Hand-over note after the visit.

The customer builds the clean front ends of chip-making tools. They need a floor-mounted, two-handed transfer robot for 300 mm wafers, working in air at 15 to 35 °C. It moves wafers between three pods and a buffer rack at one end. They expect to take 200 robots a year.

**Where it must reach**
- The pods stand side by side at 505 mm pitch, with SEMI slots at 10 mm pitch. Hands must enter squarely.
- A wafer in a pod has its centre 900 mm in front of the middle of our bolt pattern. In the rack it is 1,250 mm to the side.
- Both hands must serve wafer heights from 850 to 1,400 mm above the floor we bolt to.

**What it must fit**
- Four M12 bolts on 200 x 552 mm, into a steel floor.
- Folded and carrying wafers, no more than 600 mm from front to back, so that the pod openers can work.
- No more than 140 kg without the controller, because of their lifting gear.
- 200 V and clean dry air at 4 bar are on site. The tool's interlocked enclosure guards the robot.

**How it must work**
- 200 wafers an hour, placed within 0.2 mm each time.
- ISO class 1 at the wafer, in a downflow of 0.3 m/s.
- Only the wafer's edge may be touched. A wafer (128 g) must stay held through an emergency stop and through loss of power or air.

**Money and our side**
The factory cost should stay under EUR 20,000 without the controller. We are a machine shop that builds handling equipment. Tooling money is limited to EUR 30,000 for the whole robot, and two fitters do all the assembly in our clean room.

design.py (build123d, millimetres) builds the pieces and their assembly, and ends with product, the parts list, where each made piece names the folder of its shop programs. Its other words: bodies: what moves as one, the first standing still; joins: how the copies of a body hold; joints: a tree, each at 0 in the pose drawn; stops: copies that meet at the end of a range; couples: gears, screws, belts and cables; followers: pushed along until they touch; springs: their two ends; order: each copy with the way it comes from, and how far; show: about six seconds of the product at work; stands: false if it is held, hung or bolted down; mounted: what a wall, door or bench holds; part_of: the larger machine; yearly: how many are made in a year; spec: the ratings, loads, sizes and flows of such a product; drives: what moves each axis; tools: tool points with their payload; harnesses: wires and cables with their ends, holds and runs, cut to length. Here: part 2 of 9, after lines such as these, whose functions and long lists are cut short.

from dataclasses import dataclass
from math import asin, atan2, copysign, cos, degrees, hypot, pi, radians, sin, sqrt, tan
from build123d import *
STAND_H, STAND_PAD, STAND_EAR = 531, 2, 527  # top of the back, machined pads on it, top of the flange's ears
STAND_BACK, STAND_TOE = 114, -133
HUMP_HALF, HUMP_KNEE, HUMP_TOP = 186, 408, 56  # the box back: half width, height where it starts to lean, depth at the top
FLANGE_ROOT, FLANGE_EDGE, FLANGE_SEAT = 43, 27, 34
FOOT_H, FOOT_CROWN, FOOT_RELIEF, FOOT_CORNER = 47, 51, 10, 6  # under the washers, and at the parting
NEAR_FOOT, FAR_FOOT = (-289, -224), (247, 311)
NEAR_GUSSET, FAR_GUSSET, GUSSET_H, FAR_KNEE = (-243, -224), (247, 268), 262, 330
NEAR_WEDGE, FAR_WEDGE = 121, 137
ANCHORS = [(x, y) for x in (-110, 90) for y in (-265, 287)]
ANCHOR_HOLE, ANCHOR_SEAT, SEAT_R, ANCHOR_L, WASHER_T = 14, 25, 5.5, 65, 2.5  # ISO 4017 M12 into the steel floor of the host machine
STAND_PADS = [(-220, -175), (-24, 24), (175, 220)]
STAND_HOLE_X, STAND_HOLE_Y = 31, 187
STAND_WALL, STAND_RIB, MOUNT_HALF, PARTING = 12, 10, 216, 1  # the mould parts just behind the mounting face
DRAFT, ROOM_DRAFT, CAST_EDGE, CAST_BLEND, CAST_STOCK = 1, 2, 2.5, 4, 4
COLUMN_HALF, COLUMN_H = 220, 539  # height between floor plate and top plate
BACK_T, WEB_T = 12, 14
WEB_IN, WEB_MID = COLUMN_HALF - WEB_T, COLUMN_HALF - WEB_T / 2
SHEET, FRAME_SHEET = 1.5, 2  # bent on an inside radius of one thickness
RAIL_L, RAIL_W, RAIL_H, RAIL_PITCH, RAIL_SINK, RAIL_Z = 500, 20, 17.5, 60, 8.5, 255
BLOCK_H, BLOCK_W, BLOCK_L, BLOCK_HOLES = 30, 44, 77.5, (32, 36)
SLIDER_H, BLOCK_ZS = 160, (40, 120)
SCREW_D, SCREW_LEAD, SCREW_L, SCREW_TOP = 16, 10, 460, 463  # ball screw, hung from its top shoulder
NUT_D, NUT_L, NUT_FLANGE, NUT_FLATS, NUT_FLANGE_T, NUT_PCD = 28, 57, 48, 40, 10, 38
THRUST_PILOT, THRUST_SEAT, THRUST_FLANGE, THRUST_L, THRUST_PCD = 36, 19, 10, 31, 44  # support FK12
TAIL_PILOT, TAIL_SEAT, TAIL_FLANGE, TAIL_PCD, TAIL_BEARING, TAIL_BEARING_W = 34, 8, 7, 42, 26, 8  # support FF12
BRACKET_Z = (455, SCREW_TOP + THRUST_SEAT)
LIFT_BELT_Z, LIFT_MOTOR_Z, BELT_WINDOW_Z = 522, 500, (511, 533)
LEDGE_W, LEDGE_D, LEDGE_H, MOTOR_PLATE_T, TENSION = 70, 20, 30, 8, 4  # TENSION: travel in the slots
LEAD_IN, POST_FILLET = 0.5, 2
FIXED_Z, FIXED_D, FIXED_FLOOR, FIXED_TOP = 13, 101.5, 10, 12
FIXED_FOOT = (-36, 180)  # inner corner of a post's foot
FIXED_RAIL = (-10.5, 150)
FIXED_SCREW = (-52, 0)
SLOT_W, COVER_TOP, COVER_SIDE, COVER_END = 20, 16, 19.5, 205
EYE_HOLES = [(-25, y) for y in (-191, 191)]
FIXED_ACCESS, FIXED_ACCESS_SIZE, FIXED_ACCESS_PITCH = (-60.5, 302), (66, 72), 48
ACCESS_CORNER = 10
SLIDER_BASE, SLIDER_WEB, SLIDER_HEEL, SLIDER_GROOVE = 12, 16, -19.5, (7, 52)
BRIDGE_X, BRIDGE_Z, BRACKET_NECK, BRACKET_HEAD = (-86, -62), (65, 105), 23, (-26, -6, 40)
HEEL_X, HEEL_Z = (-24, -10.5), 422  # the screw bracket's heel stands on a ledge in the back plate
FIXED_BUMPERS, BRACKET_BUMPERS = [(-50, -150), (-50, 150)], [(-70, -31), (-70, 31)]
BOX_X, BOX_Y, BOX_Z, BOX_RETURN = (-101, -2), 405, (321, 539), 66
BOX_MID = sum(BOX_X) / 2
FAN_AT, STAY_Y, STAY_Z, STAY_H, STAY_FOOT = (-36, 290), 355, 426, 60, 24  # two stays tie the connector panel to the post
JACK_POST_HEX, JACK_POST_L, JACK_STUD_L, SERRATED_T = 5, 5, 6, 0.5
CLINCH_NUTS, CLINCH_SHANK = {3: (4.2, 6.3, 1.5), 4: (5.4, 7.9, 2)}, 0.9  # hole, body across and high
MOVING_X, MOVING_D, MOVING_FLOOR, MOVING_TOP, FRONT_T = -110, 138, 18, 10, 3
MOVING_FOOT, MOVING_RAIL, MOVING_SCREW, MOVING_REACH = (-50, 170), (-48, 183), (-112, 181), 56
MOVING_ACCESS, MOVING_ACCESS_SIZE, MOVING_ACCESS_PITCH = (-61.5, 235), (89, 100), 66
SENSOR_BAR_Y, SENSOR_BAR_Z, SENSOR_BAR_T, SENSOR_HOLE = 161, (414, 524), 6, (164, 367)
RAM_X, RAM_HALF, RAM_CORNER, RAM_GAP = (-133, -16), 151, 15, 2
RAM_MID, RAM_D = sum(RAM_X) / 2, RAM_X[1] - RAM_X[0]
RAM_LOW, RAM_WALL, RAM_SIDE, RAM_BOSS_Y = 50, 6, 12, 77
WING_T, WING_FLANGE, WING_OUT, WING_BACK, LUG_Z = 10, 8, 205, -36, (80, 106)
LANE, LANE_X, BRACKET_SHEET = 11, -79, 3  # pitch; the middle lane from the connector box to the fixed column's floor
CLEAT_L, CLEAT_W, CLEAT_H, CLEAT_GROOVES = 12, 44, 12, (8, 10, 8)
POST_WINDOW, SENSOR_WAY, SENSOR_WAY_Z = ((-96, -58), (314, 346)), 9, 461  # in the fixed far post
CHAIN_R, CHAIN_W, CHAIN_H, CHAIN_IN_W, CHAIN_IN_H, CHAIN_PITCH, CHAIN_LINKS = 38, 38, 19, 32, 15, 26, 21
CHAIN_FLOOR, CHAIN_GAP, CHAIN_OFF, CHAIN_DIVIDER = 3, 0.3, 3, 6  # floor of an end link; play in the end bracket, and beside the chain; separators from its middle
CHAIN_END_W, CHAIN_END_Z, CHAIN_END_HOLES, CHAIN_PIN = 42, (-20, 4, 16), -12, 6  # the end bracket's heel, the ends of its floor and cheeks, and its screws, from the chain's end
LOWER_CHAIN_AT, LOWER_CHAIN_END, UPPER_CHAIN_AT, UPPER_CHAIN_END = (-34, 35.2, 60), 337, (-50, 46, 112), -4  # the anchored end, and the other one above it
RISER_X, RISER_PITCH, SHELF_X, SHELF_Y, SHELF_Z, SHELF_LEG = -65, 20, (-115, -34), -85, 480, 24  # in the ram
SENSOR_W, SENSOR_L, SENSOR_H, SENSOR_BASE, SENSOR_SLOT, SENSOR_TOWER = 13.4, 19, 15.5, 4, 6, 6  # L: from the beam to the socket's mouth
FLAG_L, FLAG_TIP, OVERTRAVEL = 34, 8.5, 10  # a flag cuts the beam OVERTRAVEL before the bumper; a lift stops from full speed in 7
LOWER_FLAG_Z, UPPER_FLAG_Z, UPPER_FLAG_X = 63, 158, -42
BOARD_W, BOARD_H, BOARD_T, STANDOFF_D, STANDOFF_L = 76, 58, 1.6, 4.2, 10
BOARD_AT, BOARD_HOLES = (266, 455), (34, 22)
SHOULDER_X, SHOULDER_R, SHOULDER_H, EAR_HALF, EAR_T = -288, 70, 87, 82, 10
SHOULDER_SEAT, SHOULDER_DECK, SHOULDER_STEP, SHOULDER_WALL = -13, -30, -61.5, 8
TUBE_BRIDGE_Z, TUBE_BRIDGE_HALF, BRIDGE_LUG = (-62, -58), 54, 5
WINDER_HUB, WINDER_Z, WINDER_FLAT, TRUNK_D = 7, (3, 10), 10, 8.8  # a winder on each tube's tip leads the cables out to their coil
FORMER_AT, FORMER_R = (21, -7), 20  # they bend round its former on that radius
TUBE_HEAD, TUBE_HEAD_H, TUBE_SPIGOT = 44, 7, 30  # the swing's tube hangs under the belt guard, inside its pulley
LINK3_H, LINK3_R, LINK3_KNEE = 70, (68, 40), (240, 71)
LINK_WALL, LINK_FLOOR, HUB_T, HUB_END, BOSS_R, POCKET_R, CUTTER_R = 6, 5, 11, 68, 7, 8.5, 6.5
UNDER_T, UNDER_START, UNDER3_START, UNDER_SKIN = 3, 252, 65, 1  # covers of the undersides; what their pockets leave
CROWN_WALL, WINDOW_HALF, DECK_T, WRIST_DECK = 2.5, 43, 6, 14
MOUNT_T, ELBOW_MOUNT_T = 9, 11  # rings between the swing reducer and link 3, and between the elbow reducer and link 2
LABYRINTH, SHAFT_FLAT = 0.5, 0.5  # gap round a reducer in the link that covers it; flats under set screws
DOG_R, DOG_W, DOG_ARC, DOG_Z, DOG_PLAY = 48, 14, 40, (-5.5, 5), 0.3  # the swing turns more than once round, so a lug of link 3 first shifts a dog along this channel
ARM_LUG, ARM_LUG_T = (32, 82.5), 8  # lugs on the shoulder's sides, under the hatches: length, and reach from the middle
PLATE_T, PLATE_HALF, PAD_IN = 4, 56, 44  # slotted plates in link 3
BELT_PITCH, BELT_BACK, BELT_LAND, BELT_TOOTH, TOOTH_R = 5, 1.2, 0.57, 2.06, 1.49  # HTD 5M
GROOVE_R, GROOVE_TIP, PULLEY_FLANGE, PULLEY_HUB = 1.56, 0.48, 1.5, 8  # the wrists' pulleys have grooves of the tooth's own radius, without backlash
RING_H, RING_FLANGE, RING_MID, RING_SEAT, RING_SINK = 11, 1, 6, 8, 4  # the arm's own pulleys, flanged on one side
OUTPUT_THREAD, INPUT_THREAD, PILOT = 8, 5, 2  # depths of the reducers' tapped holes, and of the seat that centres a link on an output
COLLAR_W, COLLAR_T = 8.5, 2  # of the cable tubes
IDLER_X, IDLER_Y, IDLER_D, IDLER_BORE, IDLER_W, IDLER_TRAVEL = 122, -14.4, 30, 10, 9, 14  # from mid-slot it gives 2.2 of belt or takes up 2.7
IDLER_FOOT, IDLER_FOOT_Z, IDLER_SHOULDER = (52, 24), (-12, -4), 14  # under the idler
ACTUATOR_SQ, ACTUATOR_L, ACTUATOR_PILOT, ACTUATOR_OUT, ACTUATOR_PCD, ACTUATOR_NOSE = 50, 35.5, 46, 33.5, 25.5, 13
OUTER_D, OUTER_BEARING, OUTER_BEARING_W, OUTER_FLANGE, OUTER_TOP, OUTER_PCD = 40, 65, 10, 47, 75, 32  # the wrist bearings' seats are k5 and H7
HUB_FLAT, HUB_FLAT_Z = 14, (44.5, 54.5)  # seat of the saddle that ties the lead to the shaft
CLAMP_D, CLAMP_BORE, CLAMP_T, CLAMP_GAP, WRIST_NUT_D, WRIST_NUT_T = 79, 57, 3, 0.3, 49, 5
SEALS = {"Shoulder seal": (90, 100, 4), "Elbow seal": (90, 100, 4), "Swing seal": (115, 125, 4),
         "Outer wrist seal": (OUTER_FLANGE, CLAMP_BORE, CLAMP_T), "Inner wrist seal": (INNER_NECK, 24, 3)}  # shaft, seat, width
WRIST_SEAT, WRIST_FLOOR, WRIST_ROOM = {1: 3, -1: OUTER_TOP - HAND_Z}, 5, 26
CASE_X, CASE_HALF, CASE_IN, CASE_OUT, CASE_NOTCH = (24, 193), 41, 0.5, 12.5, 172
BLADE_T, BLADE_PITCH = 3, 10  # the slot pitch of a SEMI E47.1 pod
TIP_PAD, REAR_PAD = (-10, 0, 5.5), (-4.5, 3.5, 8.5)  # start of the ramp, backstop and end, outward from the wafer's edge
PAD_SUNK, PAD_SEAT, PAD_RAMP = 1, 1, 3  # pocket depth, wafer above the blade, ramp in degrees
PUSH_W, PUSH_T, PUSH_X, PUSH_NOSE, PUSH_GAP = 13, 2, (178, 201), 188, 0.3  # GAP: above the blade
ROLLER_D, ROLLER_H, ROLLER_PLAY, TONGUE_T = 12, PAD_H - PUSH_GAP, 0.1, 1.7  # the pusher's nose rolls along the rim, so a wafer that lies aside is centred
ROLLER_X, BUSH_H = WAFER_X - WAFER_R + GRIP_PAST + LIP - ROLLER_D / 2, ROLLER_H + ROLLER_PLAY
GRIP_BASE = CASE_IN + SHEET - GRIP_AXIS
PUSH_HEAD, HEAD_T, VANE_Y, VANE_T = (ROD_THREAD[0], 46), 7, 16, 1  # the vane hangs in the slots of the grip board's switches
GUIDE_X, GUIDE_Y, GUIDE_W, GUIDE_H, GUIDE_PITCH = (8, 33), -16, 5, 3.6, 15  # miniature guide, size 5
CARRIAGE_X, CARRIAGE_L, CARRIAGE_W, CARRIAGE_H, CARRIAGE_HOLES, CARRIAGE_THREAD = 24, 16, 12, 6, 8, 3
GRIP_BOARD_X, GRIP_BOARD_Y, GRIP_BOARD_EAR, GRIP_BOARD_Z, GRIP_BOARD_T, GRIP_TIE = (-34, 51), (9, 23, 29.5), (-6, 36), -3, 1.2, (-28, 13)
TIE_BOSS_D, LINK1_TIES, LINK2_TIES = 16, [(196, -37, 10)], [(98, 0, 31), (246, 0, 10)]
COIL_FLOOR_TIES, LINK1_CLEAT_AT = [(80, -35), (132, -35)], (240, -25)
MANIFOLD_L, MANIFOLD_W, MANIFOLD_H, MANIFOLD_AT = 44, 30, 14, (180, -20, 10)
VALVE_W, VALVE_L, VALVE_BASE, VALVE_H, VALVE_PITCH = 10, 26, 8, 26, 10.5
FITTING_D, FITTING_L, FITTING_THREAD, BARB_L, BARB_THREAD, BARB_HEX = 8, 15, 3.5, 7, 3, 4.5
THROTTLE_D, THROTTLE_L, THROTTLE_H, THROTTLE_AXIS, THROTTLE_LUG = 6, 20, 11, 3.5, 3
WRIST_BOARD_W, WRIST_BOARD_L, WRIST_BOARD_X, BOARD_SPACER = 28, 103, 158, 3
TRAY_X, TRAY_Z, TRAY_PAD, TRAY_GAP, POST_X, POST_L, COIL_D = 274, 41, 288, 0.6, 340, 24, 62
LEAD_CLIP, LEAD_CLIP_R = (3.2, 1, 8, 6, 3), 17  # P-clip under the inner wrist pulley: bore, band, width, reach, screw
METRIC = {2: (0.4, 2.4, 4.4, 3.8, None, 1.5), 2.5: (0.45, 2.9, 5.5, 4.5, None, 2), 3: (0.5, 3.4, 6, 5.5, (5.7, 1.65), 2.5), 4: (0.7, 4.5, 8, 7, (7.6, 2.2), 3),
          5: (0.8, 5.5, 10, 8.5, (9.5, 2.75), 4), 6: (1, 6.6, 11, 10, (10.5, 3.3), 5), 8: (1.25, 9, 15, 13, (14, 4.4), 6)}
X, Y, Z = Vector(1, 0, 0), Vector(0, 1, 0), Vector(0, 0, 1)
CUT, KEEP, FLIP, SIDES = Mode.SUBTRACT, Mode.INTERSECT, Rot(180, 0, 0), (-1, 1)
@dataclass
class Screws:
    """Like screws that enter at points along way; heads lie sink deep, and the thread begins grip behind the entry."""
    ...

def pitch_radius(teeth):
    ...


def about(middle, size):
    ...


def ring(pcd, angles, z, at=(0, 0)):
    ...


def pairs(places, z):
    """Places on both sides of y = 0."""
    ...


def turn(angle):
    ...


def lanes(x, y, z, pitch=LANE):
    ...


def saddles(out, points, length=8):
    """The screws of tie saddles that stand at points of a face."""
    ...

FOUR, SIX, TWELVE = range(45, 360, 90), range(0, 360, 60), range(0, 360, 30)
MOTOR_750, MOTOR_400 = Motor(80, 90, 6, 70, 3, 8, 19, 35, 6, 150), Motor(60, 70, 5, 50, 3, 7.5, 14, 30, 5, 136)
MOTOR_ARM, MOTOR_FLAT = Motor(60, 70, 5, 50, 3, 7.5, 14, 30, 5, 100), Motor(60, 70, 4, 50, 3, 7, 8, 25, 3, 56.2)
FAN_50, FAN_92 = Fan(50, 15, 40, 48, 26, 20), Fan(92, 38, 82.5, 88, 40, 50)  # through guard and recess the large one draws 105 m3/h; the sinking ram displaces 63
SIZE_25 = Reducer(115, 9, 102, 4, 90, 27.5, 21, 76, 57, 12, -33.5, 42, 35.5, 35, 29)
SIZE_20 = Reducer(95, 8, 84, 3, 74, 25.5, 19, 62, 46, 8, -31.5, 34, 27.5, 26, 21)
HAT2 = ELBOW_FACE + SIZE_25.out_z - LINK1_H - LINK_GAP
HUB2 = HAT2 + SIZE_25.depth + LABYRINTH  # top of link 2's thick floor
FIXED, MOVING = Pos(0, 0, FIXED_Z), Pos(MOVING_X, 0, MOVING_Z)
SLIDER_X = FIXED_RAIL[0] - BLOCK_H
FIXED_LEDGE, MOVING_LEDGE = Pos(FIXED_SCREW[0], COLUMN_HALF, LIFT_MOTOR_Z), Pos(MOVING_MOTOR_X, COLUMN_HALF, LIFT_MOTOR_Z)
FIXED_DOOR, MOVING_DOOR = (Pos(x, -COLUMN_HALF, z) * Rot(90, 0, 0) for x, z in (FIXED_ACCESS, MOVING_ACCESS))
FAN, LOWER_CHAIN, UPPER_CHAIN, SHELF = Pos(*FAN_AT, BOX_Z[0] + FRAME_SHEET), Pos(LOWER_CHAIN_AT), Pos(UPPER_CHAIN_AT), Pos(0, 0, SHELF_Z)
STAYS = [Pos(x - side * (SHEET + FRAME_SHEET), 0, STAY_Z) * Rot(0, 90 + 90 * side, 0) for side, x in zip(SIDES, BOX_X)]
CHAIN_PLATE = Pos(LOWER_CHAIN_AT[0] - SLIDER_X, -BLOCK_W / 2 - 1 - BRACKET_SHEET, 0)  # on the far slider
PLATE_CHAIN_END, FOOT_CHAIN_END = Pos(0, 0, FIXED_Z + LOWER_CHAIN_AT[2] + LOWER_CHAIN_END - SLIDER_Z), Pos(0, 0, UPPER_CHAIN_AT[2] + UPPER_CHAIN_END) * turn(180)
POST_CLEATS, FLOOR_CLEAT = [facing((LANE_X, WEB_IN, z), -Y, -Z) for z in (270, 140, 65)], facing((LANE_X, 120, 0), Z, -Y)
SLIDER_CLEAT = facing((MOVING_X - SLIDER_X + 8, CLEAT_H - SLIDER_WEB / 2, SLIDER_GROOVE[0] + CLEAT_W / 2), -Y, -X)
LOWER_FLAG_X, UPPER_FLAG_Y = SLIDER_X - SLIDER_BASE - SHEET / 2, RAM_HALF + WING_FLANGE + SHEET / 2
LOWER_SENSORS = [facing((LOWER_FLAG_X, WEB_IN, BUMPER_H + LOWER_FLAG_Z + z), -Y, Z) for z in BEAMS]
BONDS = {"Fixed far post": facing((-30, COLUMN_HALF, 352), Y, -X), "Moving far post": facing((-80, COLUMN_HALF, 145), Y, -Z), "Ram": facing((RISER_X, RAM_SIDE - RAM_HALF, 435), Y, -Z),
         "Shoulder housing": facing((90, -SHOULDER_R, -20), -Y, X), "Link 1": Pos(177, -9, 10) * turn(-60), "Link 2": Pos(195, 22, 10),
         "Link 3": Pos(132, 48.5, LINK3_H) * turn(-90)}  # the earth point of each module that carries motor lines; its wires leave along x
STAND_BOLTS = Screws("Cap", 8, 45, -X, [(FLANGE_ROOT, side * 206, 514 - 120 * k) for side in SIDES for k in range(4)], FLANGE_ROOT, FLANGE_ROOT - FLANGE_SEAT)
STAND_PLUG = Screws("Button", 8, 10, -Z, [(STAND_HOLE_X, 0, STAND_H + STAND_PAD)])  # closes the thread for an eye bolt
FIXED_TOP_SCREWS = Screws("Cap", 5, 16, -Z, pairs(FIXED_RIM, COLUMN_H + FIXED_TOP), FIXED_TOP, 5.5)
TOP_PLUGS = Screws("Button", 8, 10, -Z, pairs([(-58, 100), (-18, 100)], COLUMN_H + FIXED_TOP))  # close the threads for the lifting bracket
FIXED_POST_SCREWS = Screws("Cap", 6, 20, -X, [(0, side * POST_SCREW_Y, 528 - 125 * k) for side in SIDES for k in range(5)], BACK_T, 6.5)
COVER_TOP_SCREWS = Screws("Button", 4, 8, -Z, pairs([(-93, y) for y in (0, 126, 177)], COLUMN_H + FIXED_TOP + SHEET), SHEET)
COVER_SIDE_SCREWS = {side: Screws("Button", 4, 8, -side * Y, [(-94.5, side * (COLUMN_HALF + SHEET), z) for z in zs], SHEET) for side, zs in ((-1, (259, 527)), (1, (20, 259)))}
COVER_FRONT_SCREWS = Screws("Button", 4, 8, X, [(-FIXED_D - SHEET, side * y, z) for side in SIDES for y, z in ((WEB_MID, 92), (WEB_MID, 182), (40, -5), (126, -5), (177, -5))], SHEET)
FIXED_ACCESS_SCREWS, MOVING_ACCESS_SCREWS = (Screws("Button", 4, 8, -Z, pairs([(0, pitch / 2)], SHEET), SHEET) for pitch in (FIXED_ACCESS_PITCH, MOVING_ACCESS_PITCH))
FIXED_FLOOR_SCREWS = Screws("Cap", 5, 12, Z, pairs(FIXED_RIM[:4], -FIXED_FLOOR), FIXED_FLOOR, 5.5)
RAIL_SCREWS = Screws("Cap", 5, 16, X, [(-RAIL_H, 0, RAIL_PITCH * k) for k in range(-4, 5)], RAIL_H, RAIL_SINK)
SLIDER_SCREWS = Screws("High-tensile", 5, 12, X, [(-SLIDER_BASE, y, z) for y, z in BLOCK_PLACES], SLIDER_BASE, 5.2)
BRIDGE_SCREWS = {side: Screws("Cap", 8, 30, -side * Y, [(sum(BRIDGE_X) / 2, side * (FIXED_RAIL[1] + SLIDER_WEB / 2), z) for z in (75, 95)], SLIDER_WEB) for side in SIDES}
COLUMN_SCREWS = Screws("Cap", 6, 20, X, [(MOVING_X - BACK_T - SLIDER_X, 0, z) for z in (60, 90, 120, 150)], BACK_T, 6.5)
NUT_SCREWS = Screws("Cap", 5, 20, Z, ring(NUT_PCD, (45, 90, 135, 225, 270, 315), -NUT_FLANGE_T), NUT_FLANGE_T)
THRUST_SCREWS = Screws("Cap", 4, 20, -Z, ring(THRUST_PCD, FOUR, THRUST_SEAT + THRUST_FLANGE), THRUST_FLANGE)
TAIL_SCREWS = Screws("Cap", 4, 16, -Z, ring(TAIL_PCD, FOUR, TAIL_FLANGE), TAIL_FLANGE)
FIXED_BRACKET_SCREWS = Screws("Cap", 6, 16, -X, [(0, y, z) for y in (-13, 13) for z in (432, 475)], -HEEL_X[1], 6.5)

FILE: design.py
BRACKET_TOP_SCREW = Screws("Cap", 5, 12, -Y, [(MOVING_SCREW[0], COLUMN_HALF, 476)], WEB_T - 2, 7.5)  # takes the pull of the overhung load
LEDGE_SCREWS = Screws("Cap", 6, 25, -Y, [(x, LEDGE_D, -18) for x in (-14, 14)], LEDGE_D, 6.5)
TENSION_SCREWS = Screws("Cap", 6, 20, -Z, [(x, 12, MOTOR_PLATE_T) for x in (-27, 27)], MOTOR_PLATE_T)
MOTOR_SCREWS = {motor: Screws("Cap", motor.screw, length, Z, ring(motor.pcd, FOUR, -motor.flange), motor.flange)
                for motor, length in ((MOTOR_750, 16), (MOTOR_400, 16), (MOTOR_ARM, 16), (MOTOR_FLAT, 10))}
CHAIN_SCREWS = Screws("Countersunk", 4, 8, Y, [(x, CHAIN_H / 2 - CHAIN_FLOOR, CHAIN_PITCH / 2) for x in (-9, 9)], CHAIN_FLOOR)
CHAIN_END_SCREWS = Screws("Countersunk", 4, 6, Y, [(x, -CHAIN_FLOOR, CHAIN_END_HOLES) for x, _, _ in CHAIN_SCREWS.points], CHAIN_FLOOR)
ANCHOR_SCREWS = Screws("Countersunk", 4, 16, -X, [(CHAIN_W / 2 + CHAIN_OFF + BACK_T, RAM_BOSS_Y - UPPER_CHAIN_AT[1], z) for z in (-15, 15)], BACK_T)
CHAIN_PLATE_SCREWS = Screws("Countersunk", 4, 10, Y, [(SLIDER_X - SLIDER_BASE / 2 - LOWER_CHAIN_AT[0], 0, z) for z in (70, 90)], BRACKET_SHEET)
CHAIN_FOOT_SCREWS = Screws("Cap", 4, 10, -Z, [(x, -20, BRACKET_SHEET) for x in (-12, 12)], BRACKET_SHEET)
CLEAT_SCREWS = Screws("Countersunk", 3, 16, -Z, pairs([(0, 18)], CLEAT_H), CLEAT_H)
BOX_SADDLES = saddles(Z, [point for y in (315, 250) for point in lanes(LANE_X, y, BOX_Z[0] + FRAME_SHEET)], 6)
ANCHOR_SADDLES, PLATE_SADDLES, FOOT_SADDLES = saddles(-Y, lanes(0, CHAIN_H / 2, -15), 6), saddles(-Y, lanes(0, 0, 50), 6), saddles(Y, lanes(0, 0, 76), 6)
DUCT_SADDLES = saddles(Y, [(x, COLUMN_HALF, z) for z in (75, 195, 315) for x in (-18, -31, -100)])
NOTCH_SADDLE, FLOOR_SADDLE, FAN_SADDLE = saddles(Y, [(-64, COLUMN_HALF, 36)]), saddles(Z, [(-34, 156, 0)]), saddles(Z, [(-20, 100, 0)])
PANEL_TIE_SCREW = Screws("Countersunk", 3, 6, -X, [(BOX_X[1] - SHEET, 348, 488)], FRAME_SHEET)
SENSOR_SADDLES = [saddles(-X, [(-BACK_T, SENSOR_HOLE[0], z)]) for z in (235, SENSOR_HOLE[1])]
RISER_SCREWS = Screws("Countersunk", 3, 16, Y, [point for z in (134, 257, 380) for point in lanes(RISER_X, -RAM_HALF, z, RISER_PITCH)], RAM_SIDE)
SHELF_SCREWS = Screws("Countersunk", 4, 16, Y, [(x, -RAM_HALF, SHELF_LEG - 8) for x in about(RAM_MID, 40)], RAM_SIDE)
SENSOR_SCREWS, BLOCK_SENSOR_SCREWS = (Screws("Button", 3, length, -Z, pairs([(8, 3.5)], SENSOR_BASE), SENSOR_BASE + under) for length, under in ((8, 0), (16, SENSOR_BAR_T)))
LOWER_FLAG_SCREWS = Screws("Button", 3, 6, X, [(-SLIDER_BASE - SHEET, 18, z) for z in about(LOWER_FLAG_Z + FLAG_L / 2, 10)], SHEET)
UPPER_FLAG_SCREWS = Screws("Countersunk", 2, 6, -Y, [(UPPER_FLAG_X, UPPER_FLAG_Y + SHEET / 2, z) for z in (126, 142)], SHEET)
BOARD_SCREWS = Screws("Button", 3, 6, -Z, pairs([(x, BOARD_HOLES[1] / 2) for x in about(0, BOARD_HOLES[0])], BOARD_T), BOARD_T)
CHASSIS_SCREWS = Screws("Cap", 5, 12, -Y, [(x, COLUMN_HALF + FRAME_SHEET, BOX_Z[0] - 15) for x in about(BOX_MID, 60)], FRAME_SHEET)
FAN_SCREWS = {fan: Screws("Cap", 4, fan.screw, -Z, pairs([(x, fan.pitch / 2) for x in about(0, fan.pitch)], fan.thick), fan.thick + under, sink)
              for fan, under, sink in ((FAN_50, FRAME_SHEET, 1), (FAN_92, 0, 0))}
STAY_SCREWS = Screws("Countersunk", 3, 6, X, [(-FRAME_SHEET, STAY_Y - 7, z) for z in about(0, STAY_H - 20)], FRAME_SHEET)
STAY_FOOT_SCREWS = Screws("Cap", 5, 12, -Y, [(STAY_FOOT - 9, COLUMN_HALF + FRAME_SHEET, z) for z in about(0, STAY_H - 20)], FRAME_SHEET)
SIGNAL_SCREWS, ENCODER_SCREWS = (Screws("Jack", 3, JACK_STUD_L, -Z, [(x, 0, 1) for x in about(0, pitch)], 1 + FRAME_SHEET) for pitch in (25, 47))  # IEC 60807-3, shells E and B
POWER_SCREWS = Screws("Cap", 3, 8, -Z, pairs([(x, 16) for x in (-16, 16)], 2.5), 2.5 + FRAME_SHEET)
EARTH_SCREW = Screws("Cap", 4, 16, Z, [(0, 0, -FRAME_SHEET)])
BOND_SCREW = Screws("Button", 4, 6, -Z, [(0, 0, SERRATED_T)], SERRATED_T)
WING_SCREWS = {side: Screws("Countersunk", 6, 20, -side * Y, [(x, side * (RAM_HALF + WING_FLANGE), z) for x in (-46, -66) for z in (62, 110, 158)], WING_FLANGE) for side in SIDES}
FRONT_SCREWS = Screws("Countersunk", 3, 10, X, [(-MOVING_D, side * WEB_MID, 20 + 160 * k) for side in SIDES for k in range(4)], FRONT_T)
FRAME_SCREWS = Screws("Button", 4, 10, -Y, [(x, COLUMN_HALF + FRAME_SHEET, z) for x in (-118, -42) for z in (360, 440)], FRAME_SHEET)
FLANGE_SCREWS = {size: Screws("High-tensile", size.screw, 16, -Z, ring(size.pcd, TWELVE, size.flange_t), size.flange_t, sink) for size, sink in ((SIZE_25, 3.5), (SIZE_20, 0))}
OUTPUT_SCREWS = {size: Screws("High-tensile", 4, 16, -Z, ring(size.out_pcd, range(0, 360, 360 // size.out_count), HUB_T), HUB_T - PILOT) for size in (SIZE_25, SIZE_20)}
MOUNT_SCREWS = Screws("High-tensile", 4, 16, -Z, ring(85, range(15, 360, 60), 2 * MOUNT_T), MOUNT_T)
ELBOW_MOUNT_SCREWS = Screws("High-tensile", 4, 16, -Z, ring(SIZE_25.pcd, range(15, 360, 30), HUB2), HUB2 - HAT2 - ELBOW_MOUNT_T, 10)
HOLDER_SCREWS = Screws("High-tensile", 4, 16, Z, ring(2 * DOG_R, range(85, 276, 38), -HUB_T), HUB_T - PILOT)
RING_SCREWS = {pcd: Screws("Cap", 3, 8, Z, ring(pcd, SIX, RING_SINK), RING_SEAT - RING_SINK) for pcd in (SIZE_25.in_pcd, SIZE_20.in_pcd, ACTUATOR_PCD)}
ARM_PLATE_SCREWS = Screws("Cap", 5, 16, -Z, pairs([(x, ARM_LUG[1] - 6) for x in about(0, ARM_LUG[0] / 2)], MOTOR_PLATE_T + ARM_LUG_T), ARM_LUG_T)
TUBE_BRIDGE_SCREWS = Screws("Cap", 4, 10, Z, pairs([(0, TUBE_BRIDGE_HALF)], 0), PLATE_T)
TUBE_SCREWS = Screws("Button", 3, 6, Z, pairs([(0, SIZE_25.bore / 2 + 4)], -COLLAR_T), COLLAR_T)
TUBE_HEAD_SCREWS = Screws("Button", 3, 8, -Z, ring((TUBE_HEAD + TUBE_SPIGOT) / 2, (90, 200, 310), SHEET), SHEET)
WINDER_SCREWS = {size: [Screws("Button", 3, 6, -side * Y, [(0, side * (size.bore / 2 + 3.7), -WINDER_HUB / 2)]) for side in SIDES] for size in (SIZE_25, SIZE_20)}  # their tips key the tube
WINDER_CAP_SCREWS = Screws("Countersunk", 2, 6, -Z, ring(20, (-90, -20), WINDER_Z[1] + SHEET, FORMER_AT), SHEET)
COIL_FLOOR_SCREWS = Screws("Countersunk", 3, 10, -Z, [*pairs([(-40, 0), (42, 40)], UNDER_T), (125, 42, UNDER_T)], UNDER_T)
DRUM_SCREWS = Screws("Countersunk", 2, 6, -Z, ring(112, range(0, 360, 90), FRAME_SHEET), FRAME_SHEET)
LEAD_CLIP_SCREW = Screws("Button", 3, 6, -Z, [(0, 0, 2 * LEAD_CLIP[1] + 0.2)], 2 * LEAD_CLIP[1] + 0.2)
SHOULDER_COVER_SCREWS = Screws("Countersunk", 3, 10, Z, pairs([(-45, 38), (32, 59)], -SHOULDER_H), UNDER_T)
UNDER_SCREWS = Screws("Countersunk", 3, 10, Z, pairs([(259, 58), (340, 58), (399, 30)], 0), UNDER_T)
UNDER3_SCREWS = Screws("Countersunk", 3, 10, Z, pairs([(71, 61), (141, 62), (212, 63), (325, 46), (372, 36.5)], 0), UNDER_T)
IDLER_SCREW = Screws("Cap", 4, 10, -Z, [(0, 0, IDLER_W + 1)], 1)
IDLER_FOOT_SCREWS = Screws("Cap", 4, 16, -Z, [(x, 0, IDLER_FOOT_Z[1]) for x in about(0, IDLER_D + 10)], IDLER_FOOT_Z[1] - IDLER_FOOT_Z[0])
PLATE_SCREWS = Screws("Cap", 4, 12, Z, pairs([(-14, 50), (14, 50)], -PLATE_T), PLATE_T)
SWING_PLATE_SCREWS = Screws("Cap", 4, 12, -Z, pairs([(x, WINDOW_HALF - 6) for x in (-14, 14)], BRACKET_SHEET), BRACKET_SHEET)
ACTUATOR_SCREWS = Screws("Cap", 3, 10, -Z, ring(58, FOUR, PLATE_T), PLATE_T)
CLAMP_SCREWS = Screws("Countersunk", 2.5, 8, -Z, ring(71.5, range(30, 360, 60), LINK3_H + CLAMP_T), CLAMP_T)
OUTER_PULLEY_SCREWS = Screws("Cap", 3, 12, -Z, ring(OUTER_PCD, FOUR, RING_H), RING_H, 3.5)
WRIST_SCREWS = {side: Screws("Cap", 3, length, -Z, ring(pcd, FOUR, WRIST_SEAT[side] + WRIST_FLOOR), WRIST_FLOOR) for side, length, pcd in ((1, 8, 24), (-1, 10, OUTER_PCD))}
CASE_SCREWS = {side: Screws("Cap", 4, 12, side * Z, pairs([(33, 33), (55, 33)], side * CASE_IN), CASE_OUT - CASE_IN, 5.6) for side in SIDES}
GRIP_SCREWS = Screws("Countersunk", 2, 6, Z, [(6, -5.5, GRIP_BASE - SHEET), (18, 5.5, GRIP_BASE - SHEET)], SHEET)
GUIDE_SCREWS = Screws("Countersunk", 2, 4, Z, [(x, GUIDE_Y, GRIP_BASE - SHEET) for x in about(sum(GUIDE_X) / 2, GUIDE_PITCH)], SHEET)
CARRIAGE_SCREWS = Screws("Countersunk", 2, 4, -Z, [(CARRIAGE_X, y, HEAD_T / 2) for y in about(GUIDE_Y, CARRIAGE_HOLES)], HEAD_T / 2 - GRIP_BASE - CARRIAGE_H)
PUSH_SCREWS = Screws("Countersunk", 2, 4, Z, pairs([(183, 3.2)], 0), PUSH_T)
ROLLER_SCREW = Screws("Countersunk", 2, 4, -Z, [(ROLLER_X, 0, BUSH_H + TONGUE_T)], TONGUE_T)
PAD_SCREWS = {pad: Screws("Countersunk", 2, 6, Z, [((pad[1] + pad[2]) / 2, 0, -BLADE_T)], BLADE_T - PAD_SUNK) for pad in (TIP_PAD, REAR_PAD)}
SHOULDER_SADDLE, LINK1_SADDLES, LINK2_SADDLES = saddles(-Z, [(65, -58, SHOULDER_STEP)]), saddles(Z, LINK1_TIES), saddles(Z, LINK2_TIES)
COIL_FLOOR_SADDLES = saddles(Z, [(*at, UNDER_T) for at in COIL_FLOOR_TIES], 6)
ACTUATOR_SADDLE, POST_SADDLE, WRIST_SADDLE = saddles(-Z, [(0, 35, 0)], 6), saddles(-Z, [(POST_X, 0, -POST_L)]), saddles(Z, [(0, 24.5, WRIST_SEAT[-1] + WRIST_FLOOR)], 6)
HUB_SADDLE = saddles(-Y, [(0, -HUB_FLAT, sum(HUB_FLAT_Z) / 2)], 6)
MANIFOLD_SCREWS = Screws("Cap", 3, 20, -Z, [(side * 16, -side * 11.5, MANIFOLD_H) for side in SIDES], MANIFOLD_H)
VALVE_SCREWS = Screws("Cap", 2, 12, -Z, pairs([(0, 10)], VALVE_BASE), VALVE_BASE)
FITTING_PORT, BARB_PORT = (Screws("Cap", d, length, -Z, [(0, 0, 0)]) for d, length in ((5, FITTING_THREAD), (3, BARB_THREAD)))
GUARD_SCREWS = Screws("Button", 3, 10, -Z, pairs([(52, 48.5), (112, 48.5)], SHEET), SHEET + BOARD_SPACER)
THROTTLE_SCREW = Screws("Button", 3, 5, -Z, [(0, -THROTTLE_D, THROTTLE_LUG)], THROTTLE_LUG)
WRIST_BOARD_SCREWS = Screws("Button", 3, 10, -Z, pairs([(x, 47.5) for x in about(0, 19)], BOARD_T), BOARD_T + BOARD_SPACER)
TRAY_SCREWS = Screws("Cap", 3, 8, Z, pairs([(x, 48) for x in about(TRAY_PAD, 12)], 0), FRAME_SHEET)
TRAY_TIE_SCREW, POST_SCREWS = Screws("Countersunk", 3, 6, Z, [(296, -32, 0)], FRAME_SHEET), Screws("Countersunk", 3, 8, -Z, pairs([(POST_X, 7)], FRAME_SHEET), FRAME_SHEET)
GRIP_BOARD_SCREWS = Screws("Cap", 2, 4, -Z, [(x, 26.5, GRIP_BOARD_T) for x in (0, 30)], GRIP_BOARD_T)


# ---- Features, added to the part being built
def block(x, y, z, mode=Mode.ADD, corner=0, along=Axis.Z):
    """A block over three spans, its edges along one axis rounded."""
    solid = Solid.make_box(*(max(s) - min(s) for s in (x, y, z)), Plane((min(x), min(y), min(z))))
    add(solid.fillet(corner, solid.edges().filter_by(along)) if corner else solid, mode=mode)


def rod(d, start, way, length, mode=Mode.ADD):
    add(Solid.make_cylinder(d / 2, length, Plane(start, z_dir=way)), mode=mode)


def disc(d, z, mode=Mode.ADD, at=(0, 0)):
    rod(d, (*at, min(z)), Z, max(z) - min(z), mode)


def prism(sketch, span, mode=Mode.ADD, plane=Plane.XY):
    extrude(plane.offset(min(span)) * sketch, amount=max(span) - min(span), dir=plane.z_dir, mode=mode)


def polygon(points):
    """A sketch through points; a third number rounds that corner."""
    if sum(a[0] * b[1] - a[1] * b[0] for a, b in zip(points, [*points[1:], points[0]])) < 0:
        points = points[::-1]
    with BuildSketch() as shape:
        Polygon(*(p[:2] for p in points), align=None)
        for x, y, radius in (p for p in points if len(p) == 3):
            fillet(shape.vertices().sort_by_distance((x, y, 0))[0], radius)
    return shape.sketch


def mirrored(points):
    """A polygon from its half on +y."""
    return polygon([*points, *((x, -y, *r) for x, y, *r in points[::-1] if y)])


def turned(profile, mode=Mode.ADD):
    revolve(Plane.XZ * polygon(profile), axis=Axis.Z, mode=mode)


def fold(start, end, inward, along, leg, t=SHEET):
    """A bend with its leg, on the outer corner from start to end of a sheet that lies toward inward and stops 2 t short of it."""
    with BuildSketch() as section:
        with Locations((2 * t, 2 * t)):
            Circle(2 * t)
            Circle(t, mode=CUT)
        Rectangle(2 * t, 2 * t, align=Align.MIN, mode=KEEP)
        with Locations((0, 2 * t)):
            Rectangle(t, leg - 2 * t, align=Align.MIN)
    edge = Vector(end) - Vector(start)
    extrude(Plane(start, x_dir=inward, z_dir=inward.cross(along)) * section.sketch, amount=edge.length, dir=edge.normalized())


def drill(profile, places):
    """Holes of one profile (radius, depth) at places."""
    points = [(0, 0, -profile[0][1]), *((r, 0, -depth) for r, depth in profile), (0, 0, -profile[-1][1])]
    tool = Solid.revolve(Face(Wire.make_polygon(points)), 360, Axis.Z)
    add([tool.moved(place) for place in places], mode=CUT)


def bore(d, mouth, end, at=(0, 0)):
    """An upright seat with a lead-in at its mouth."""
    drill([(d / 2 + LEAD_IN, 0), (d / 2, LEAD_IN), (d / 2, abs(end - mouth))], [Pos(*at, mouth) * (FLIP if end > mouth else Pos())])


def clear(screws, *places):
    """Clearance holes, with their counterbores or countersinks."""
    r, bore, head = METRIC[screws.d][1] / 2, METRIC[screws.d][2] / 2, 1.12 * screws.d + screws.sink
    mouth = [(head, 0), (r, head - r)] if screws.kind == "Countersunk" else [(bore, 0), (bore, screws.sink), (r, screws.sink)] if screws.sink else [(r, 0)]
    drill([*mouth, (r, screws.grip)], [entry for at in places or [Pos()] for entry in screws.entries(at)])


def tap(screws, *places, through=0):
    """Tapped holes: through a wall of that thickness, or blind, the thread past the screw's tip and the core hole past the thread."""
    r, pitch = screws.d / 2, METRIC[screws.d][0]
    end = screws.sink + screws.length + 1.5 * pitch
    bottom = [(r, screws.grip + through)] if through else [(r, end), (r - pitch / 2, end), (r - pitch / 2, end + 2 * pitch)]
    drill([(r, screws.grip), *bottom], [entry for at in places or [Pos()] for entry in screws.entries(at)])


def clinch_holes(screws):
    for point in screws.points:
        rod(CLINCH_NUTS[screws.d][0], point, screws.way, screws.grip + FRAME_SHEET, CUT)


def seal_seat(name, mouth=0, way=1, at=(0, 0)):
    _, seat, width = SEALS[name]
    bore(seat, mouth, mouth + way * width, at)

def slots(screws, angle, at=Pos(), travel=TENSION):
    """Slots in place of clearance holes, for tensioning a belt."""
    with BuildSketch() as slot:
        SlotCenterToCenter(travel, METRIC[screws.d][1], rotation=angle)
    for point in screws.points:
        extrude(at * Pos(point) * slot.sketch, amount=screws.grip, dir=screws.way, mode=CUT)


def groove_centre(count):
    return pitch_radius(count) - BELT_LAND - BELT_TOOTH + TOOTH_R


def teeth(count, z, groove=GROOVE_R):
    """The toothed rim of a pulley, with a groove on +x."""
    tip = pitch_radius(count) - BELT_LAND
    with BuildSketch() as rim:
        Circle(tip)
        with PolarLocations(groove_centre(count), count):
            Circle(groove, mode=CUT)
        fillet(rim.vertices(), GROOVE_TIP)
    prism(rim.sketch, z)


def arc_slot(radius, sweep, width):
    """A slot about the z axis, its middle on +x."""
    with BuildSketch() as slot:
        SlotArc(Edge.make_circle(radius, start_angle=-sweep / 2, end_angle=sweep / 2), width)
    return slot.sketch


def sector(radii, sweep):
    """A part of a ring about the z axis, its middle on +x."""
    with BuildSketch() as part:
        Circle(radii[1])
        Circle(radii[0], mode=CUT)
        add(polygon([(0, 0), *((x, y) for x, y, _ in ring(4 * radii[1], about(0, sweep), 0))]), mode=KEEP)
    return part.sketch


def set_screws(bore, z, length=6):
    """Two set screws of a hub, at right angles."""
    return [Screws("Set", 4, length, -way, [tuple(way * (bore / 2 + length) + Z * z)]) for way in (Y, -X)]


def set_screw_holes(z, reach):
    for way in (Y, -X):
        rod(4, (0, 0, z), way, reach, CUT)


def set_screw_flats(d, z, at=Pos()):
    for angle in (90, 180):
        add(at * turn(angle) * Solid.make_box(d, d, 12, Plane((d / 2 - SHAFT_FLAT, -d / 2, z - 6))), mode=CUT)


# ---- Stand
def drafted(section, end):
    """A section (y, z) on the parting, drawn out with draft to x = end."""
    parting = Plane.YZ.offset(PARTING)
    with BuildPart() as body:
        extrude(parting * polygon(section), amount=end - PARTING, dir=X)
        draft(body.faces().filter_by(Axis.X, reverse=True), parting, DRAFT if end > PARTING else -DRAFT)
    return body.part


def above_parting(edges):
    """Those that lie neither in the parting nor run into it."""
    return [edge for edge in edges if all(abs(v.X - PARTING) > 0.01 for v in edge.vertices())]


def leaning(back):
    """Keeps what lies before a back that leans in above its knee."""
    lean, top = (STAND_BACK - HUMP_TOP) / (STAND_H - HUMP_KNEE), STAND_H + 2 * CAST_STOCK
    prism(polygon([(-STAND_BACK, -FOOT_H), (back, -FOOT_H), (back, HUMP_KNEE, 10), (back - lean * (top - HUMP_KNEE), top), (-STAND_BACK, top)]), about(0, 3 * FAR_FOOT[1]), KEEP, Plane.XZ)


def stand_rooms():
    """Open toward the column, between staggered ribs"""
    with BuildPart() as rooms:
        for side, rib in ((-1, 250), (1, 290)):
            for low, high in ((FOOT_RELIEF + STAND_WALL, rib - STAND_RIB / 2), (rib + STAND_RIB / 2, STAND_H - 2 * STAND_WALL)):
                with BuildSketch(Plane.YZ.offset(-CAST_STOCK)):
                    with Locations((side * (HUMP_HALF - STAND_WALL + STAND_RIB / 2) / 2, (low + high) / 2)):
                        RectangleRounded(HUMP_HALF - STAND_WALL - STAND_RIB / 2, high - low, 16)
                extrude(amount=STAND_BACK, taper=ROOM_DRAFT)
        leaning(STAND_BACK - STAND_WALL)
        fillet([edge for edge in rooms.edges() if edge.bounding_box().min.X > 0], CAST_BLEND)
    return rooms.part


def stand_casting():
    slope = (FLANGE_ROOT - FLANGE_EDGE) / (-NEAR_GUSSET[0] - HUMP_HALF)
    top, sole, r, wide = STAND_H + STAND_PAD + CAST_STOCK, -CAST_STOCK, 2 * CAST_EDGE, about(0, 3 * FAR_FOOT[1])
    near_end, *roof, far_end = [(y, top) for pad in STAND_PADS for y in pad]
    roof = [corner for a, b in zip(roof[::2], roof[1::2]) for corner in (a, (a[0], STAND_H, CAST_EDGE), (b[0], STAND_H, CAST_EDGE), b)]  # dips between the pads

    def clipped_corners():
        (near, far), c = (NEAR_FOOT[0] - 2, FAR_FOOT[1] + 2), FOOT_CORNER + 4
        prism(polygon([(STAND_TOE, near + c), (STAND_TOE + c, near), (STAND_BACK - c, near), (STAND_BACK, near + c),
                       (STAND_BACK, far - c), (STAND_BACK - c, far), (STAND_TOE + c, far), (STAND_TOE, far - c)]), (2 * sole, top + 1), KEEP)

    with BuildPart() as back:  # the box, its skirt and the heels of both feet
        add(drafted([(NEAR_FOOT[0], sole, r), (NEAR_FOOT[1] + sole, sole, r), (NEAR_FOOT[1] + FOOT_RELIEF, FOOT_RELIEF, r), (FAR_FOOT[0] - FOOT_RELIEF, FOOT_RELIEF, r),
                     (FAR_FOOT[0] - sole, sole, r), (FAR_FOOT[1], sole, r), (FAR_FOOT[1], FOOT_CROWN, r), (FAR_GUSSET[1], FOOT_CROWN, r), (HUMP_HALF, FAR_WEDGE, r),
                     (HUMP_HALF, top), *roof[::-1], (-HUMP_HALF, top), (-HUMP_HALF, NEAR_WEDGE, r), (NEAR_GUSSET[0], FOOT_CROWN, r), (NEAR_FOOT[0], FOOT_CROWN, r)], STAND_BACK + 1))
        leaning(STAND_BACK)
        fillet(above_parting(back.edges()), CAST_EDGE)
    with BuildPart() as flange:
        pads = [(near_end[0], STAND_EAR, 3), near_end, *roof, far_end, (far_end[0], STAND_EAR, 3)]
        add(drafted([(NEAR_GUSSET[0], FOOT_H / 2), (NEAR_GUSSET[0], STAND_EAR, 6), *pads, (FAR_GUSSET[0], STAND_EAR, 6), (FAR_GUSSET[1], FAR_KNEE, 50), (FAR_GUSSET[1], FOOT_H / 2)], HUMP_TOP))
        root = HUMP_HALF - FLANGE_ROOT * tan(radians(DRAFT))
        prism(mirrored([(0, FAR_FOOT[1]), (FLANGE_ROOT - slope * (FAR_FOOT[1] - root), FAR_FOOT[1]), (FLANGE_ROOT, root - 0.2, CAST_BLEND + 2), (HUMP_TOP - 6, root - 0.45)]), (0, top), KEEP)
    with BuildPart() as casting:
        add([back.part, flange.part, drafted([(-MOUNT_HALF, FOOT_RELIEF), (MOUNT_HALF, FOOT_RELIEF), (MOUNT_HALF, top - 0.5), *roof[::-1], (-MOUNT_HALF, top - 0.5)], -CAST_STOCK)])
        for (inner, outer), edge, side in ((NEAR_FOOT[::-1], NEAR_GUSSET[0], -1), (FAR_FOOT, FAR_GUSSET[1], 1)):
            with BuildPart(mode=Mode.PRIVATE) as toe:
                add(drafted([(inner, 0), (inner - side * sole, sole, r), (outer, sole, r), (outer, FOOT_CROWN, r), (edge, FOOT_CROWN, r), (edge, GUSSET_H + r), (inner, GUSSET_H + r)], STAND_TOE))
                prism(polygon([(STAND_TOE, FOOT_H - CAST_EDGE), (PARTING, GUSSET_H), (PARTING, top), (STAND_TOE, top)]), wide, CUT, Plane.XZ)
                fillet([line for line in toe.edges() if line.length > GUSSET_H - FOOT_H and line.center().X < 0], CAST_EDGE)
            add(toe.part)
        roots = (NEAR_FOOT[1], -MOUNT_HALF, MOUNT_HALF, FAR_FOOT[0])  # where the gussets and the mounting face rise from the flange
        fillet([casting.edges().filter_by(Axis.Z).sort_by_distance((PARTING, y, GUSSET_H / 2))[0] for y in roots], CAST_EDGE)
        for y, z in ((NEAR_GUSSET[0] - HUMP_HALF, NEAR_WEDGE), (FAR_GUSSET[1] + HUMP_HALF, FAR_WEDGE)):  # where the skirt meets the flange
            fillet(casting.edges().sort_by_distance(((FLANGE_ROOT + FLANGE_EDGE) / 2, y / 2, (FOOT_CROWN + z) / 2))[0], CAST_EDGE)
        clipped_corners()
        add(stand_rooms(), mode=CUT)
    return casting.part


def make_stand():
    top, wide = STAND_H + STAND_PAD, about(0, 3 * FAR_FOOT[1])
    with BuildPart() as stand:
        add(stand_casting())
        block(wide, wide, (0, top), KEEP)
        block((-CAST_STOCK, 0), about(0, 2 * COLUMN_HALF), (0, top), CUT)
        for x, y in ANCHORS:  # the feet have draft, so each washer lies on a flat that runs out at the corner
            inner, outer = (y + copysign(1, y) * reach for reach in (-ANCHOR_SEAT / 2 - SEAT_R, 2 * ANCHOR_SEAT))
            seat = polygon([(inner, FOOT_H, SEAT_R), (outer, FOOT_H), (outer, FOOT_H + 2 * SEAT_R), (inner, FOOT_H + 2 * SEAT_R)])
            prism(seat, sorted(x + copysign(1, x) * reach for reach in (-ANCHOR_SEAT / 2, 2 * ANCHOR_SEAT)), CUT, Plane.YZ)
            disc(ANCHOR_HOLE, (0, FOOT_H), CUT, (x, y))
        clear(STAND_BOLTS)
        tap(STAND_PLUG)
        tap(Screws("Cap", 8, 12, -Z, pairs([(STAND_HOLE_X, STAND_HOLE_Y)], top)))  # for eye bolts
    return stand.part


# ---- Fixed column
def post_section(side, foot, front, back=-BACK_T):
    """An L: the web is the column's side, the foot lies on the back plate."""
    corners = [(back, foot[1]), foot, (foot[0], WEB_IN, POST_FILLET), (front, WEB_IN), (front, COLUMN_HALF), (back, COLUMN_HALF)]
    return polygon([(x, side * y, *radius) for x, y, *radius in corners])


def rail_places(rail):
    return [Pos(rail[0], side * rail[1], RAIL_Z) for side in SIDES]


def bumper_studs(places, z, way):
    return Screws("Cap", 4, 6, way, [(x, y, z) for x, y in places])


def floor_seats(screw, bumpers, through):
    bore(TAIL_PILOT, 0, -TAIL_SEAT - 2, screw)
    tap(TAIL_SCREWS, Pos(*screw), through=through)
    tap(bumper_studs(bumpers, 0, -Z), through=through)


def make_fixed_back_plate():
    with BuildPart() as plate:
        block((-BACK_T, 0), (-COLUMN_HALF, COLUMN_HALF), (0, COLUMN_H))
        for side in SIDES:  # seats of the rails, with a shoulder on the outer side
            block((-BACK_T, FIXED_RAIL[0]), about(side * (FIXED_RAIL[1] - 1), RAIL_W + 2), (0, COLUMN_H), CUT)
        block(HEEL_X, about(0, 2 * (BRACKET_NECK + POCKET_R)), (HEEL_Z, BRACKET_Z[1] + 0.1), CUT, POCKET_R, Axis.X)
        tap(RAIL_SCREWS, *rail_places(FIXED_RAIL), through=BACK_T)
        tap(STAND_BOLTS, FIXED.inverse(), through=BACK_T)
        clear(FIXED_POST_SCREWS)
        clear(FIXED_BRACKET_SCREWS)
        clear(ANCHOR_SCREWS, LOWER_CHAIN)
        tap(FIXED_TOP_SCREWS)
        tap(FIXED_FLOOR_SCREWS)
    return plate.part


def fixed_post(side):
    with BuildPart() as part:
        prism(post_section(side, FIXED_FOOT, -FIXED_D), (0, COLUMN_H))
        chamfer(part.edges().filter_by(Axis.Z).sort_by_distance((-FIXED_D, side * COLUMN_HALF, 0))[0], SHEET)  # clears the cover's bend
        for screws in (FIXED_POST_SCREWS, FIXED_TOP_SCREWS, FIXED_FLOOR_SCREWS, COVER_SIDE_SCREWS[side], COVER_FRONT_SCREWS):
            tap(screws)
    return part.part


def make_fixed_near_post():
    with BuildPart() as part:
        add(fixed_post(-1))
        block(about(FIXED_ACCESS[0], 44), (-COLUMN_HALF, -WEB_IN), about(FIXED_ACCESS[1], 34), CUT, 6, Axis.Y)  # for the grease gun
        tap(FIXED_ACCESS_SCREWS, FIXED_DOOR)
    return part.part


def make_fixed_far_post():
    with BuildPart() as part:
        add(fixed_post(1))
        block(about(FIXED_SCREW[0], 50), (FIXED_FOOT[1], COLUMN_HALF), BELT_WINDOW_Z, CUT, 5.5, Axis.Y)
        block(POST_WINDOW[0], (WEB_IN, COLUMN_HALF), POST_WINDOW[1], CUT, 6, Axis.Y)
        rod(SENSOR_WAY, (LOWER_FLAG_X, WEB_IN, SENSOR_WAY_Z), Y, WEB_T, CUT)
        tap(SENSOR_SCREWS, *LOWER_SENSORS)
        tap(CLEAT_SCREWS, *POST_CLEATS)
        tap(LEDGE_SCREWS, FIXED_LEDGE)
        tap(CHASSIS_SCREWS)
        tap(STAY_FOOT_SCREWS, *STAYS)
        tap(BOND_SCREW, BONDS["Fixed far post"])
    return part.part


def make_fixed_floor_plate():
    with BuildPart() as plate:
        block((-FIXED_D, 0), (-COLUMN_HALF, COLUMN_HALF), (-FIXED_FLOOR, 0))
        chamfer(plate.edges().filter_by(Axis.Z).group_by(Axis.X)[0], SHEET)
        clear(FIXED_FLOOR_SCREWS)
        floor_seats(FIXED_SCREW, FIXED_BUMPERS, FIXED_FLOOR)
        tap(CLEAT_SCREWS, FLOOR_CLEAT)
        tap(COVER_FRONT_SCREWS)
    return plate.part


def make_fixed_top_plate():
    with BuildPart() as plate:
        block((-FIXED_D, 0), (-COLUMN_HALF, COLUMN_HALF), (0, FIXED_TOP))
        chamfer(plate.faces().sort_by(Axis.X)[0].edges().sort_by(Axis.Z)[1:], SHEET)
        under = Pos(0, 0, -COLUMN_H)
        clear(FIXED_TOP_SCREWS, under)
        tap(TOP_PLUGS, under, through=FIXED_TOP)
        tap(COVER_TOP_SCREWS, under, through=FIXED_TOP)
        for at in EYE_HOLES:
            disc(8, (0, FIXED_TOP), CUT, at)  # tapped M8
    return plate.part


def cover_front(y, top):
    """A sheet over the fixed column's front, folded onto the top plate."""
    front, high = -FIXED_D - SHEET, COLUMN_H + FIXED_TOP + SHEET
    block((front, -FIXED_D), y, (-FIXED_FLOOR, high - 2 * SHEET))
    fold((front, top[0], high), (front, top[1], high), -Z, X, COVER_TOP)
    clear(COVER_TOP_SCREWS)
    clear(COVER_FRONT_SCREWS)


def make_middle_cover():
    with BuildPart() as cover:
        width = about(0, 2 * FIXED_RAIL[1] - SLOT_W)
        cover_front(width, width)
    return cover.part


def side_cover(side, top):
    with BuildPart() as cover:
        slot, corner = side * (FIXED_RAIL[1] + SLOT_W / 2), (-FIXED_D - SHEET, side * (COLUMN_HALF + SHEET))
        cover_front((slot, side * (COLUMN_HALF - SHEET)), (slot, side * COVER_END))
        fold((*corner, -FIXED_FLOOR), (*corner, top), -side * Y, X, COVER_SIDE)
        clear(COVER_SIDE_SCREWS[side])
    return cover.part


def make_near_cover():
    with BuildPart() as cover:
        add(side_cover(-1, COLUMN_H + FIXED_TOP - SHEET))
        block(about(FIXED_ACCESS[0], FIXED_ACCESS_SIZE[0] + 1), about(-COLUMN_HALF, 4), about(FIXED_ACCESS[1], FIXED_ACCESS_SIZE[1] + 1), CUT, ACCESS_CORNER, Axis.Y)
    return cover.part


def make_far_cover():
    return side_cover(1, BOX_Z[0] - 30)


def access_plate(size, screws):
    with BuildPart() as plate:
        block(about(0, size[0]), about(0, size[1]), (0, SHEET))
        chamfer(plate.edges().filter_by(Axis.Z), ACCESS_CORNER)
        clear(screws)
    return plate.part


def make_small_access_plate():
    return access_plate(FIXED_ACCESS_SIZE, FIXED_ACCESS_SCREWS)


def make_large_access_plate():
    return access_plate(MOVING_ACCESS_SIZE, MOVING_ACCESS_SCREWS)


def make_slider():
    """Rides on two ball blocks and carries the moving column through a slot between the covers."""
    with BuildPart() as slider:
        end = MOVING_X - SLIDER_X
        block((-SLIDER_BASE, 0), about(0, BLOCK_W + 2), (0, SLIDER_H))
        block((end, 0), about(0, SLIDER_WEB), (0, SLIDER_H))
        block((end - 10, SLIDER_HEEL), about(0, SLIDER_WEB), (-10, SLIDER_GROOVE[0]), CUT, 6, Axis.Y)  # clears the cables on the floor
        block((end - 10, SLIDER_HEEL), (-SLIDER_WEB, CLEAT_H - SLIDER_WEB / 2), (-10, SLIDER_GROOVE[1]), CUT, 6, Axis.Y)  # takes them through the slot
        tap(CLEAT_SCREWS, SLIDER_CLEAT, through=SLIDER_WEB - CLEAT_H)
        tap(CHAIN_PLATE_SCREWS, CHAIN_PLATE)
        rod(METRIC[PLATE_SADDLES.d][1], (CHAIN_PLATE * Pos(PLATE_SADDLES.points[0])).position, Y, PLATE_SADDLES.length + 2, CUT)  # clears a screw's tip
        rod(METRIC[CHAIN_END_SCREWS.d][1], (CHAIN_PLATE * PLATE_CHAIN_END * Pos(CHAIN_END_SCREWS.points[0])).position, Y, CHAIN_END_SCREWS.length + 2, CUT)
        tap(LOWER_FLAG_SCREWS)
        clear(SLIDER_SCREWS)
        clear(BRIDGE_SCREWS[1], Pos(-SLIDER_X, -FIXED_RAIL[1]))
        tap(COLUMN_SCREWS)
    return slider.part


def make_nut_bridge():
    with BuildPart() as bridge:
        half, back = FIXED_RAIL[1] - SLIDER_WEB / 2, FIXED_SCREW[0] + NUT_FLANGE / 2 + 2
        prism(mirrored([(BRIDGE_X[0], half), (BRIDGE_X[1], half), (BRIDGE_X[1], NUT_FLATS / 2, 9), (back, NUT_FLATS / 2, 6)]), BRIDGE_Z)
        bore(NUT_D, *BRIDGE_Z, FIXED_SCREW)
        tap(NUT_SCREWS, Pos(*FIXED_SCREW, BRIDGE_Z[0]) * turn(90))
        for side in SIDES:
            tap(BRIDGE_SCREWS[side])
    return bridge.part


def thrust_seat(z):
    bore(THRUST_PILOT, z[1], 0.5)
    disc(SCREW_D + 6, z, CUT)
    tap(THRUST_SCREWS)
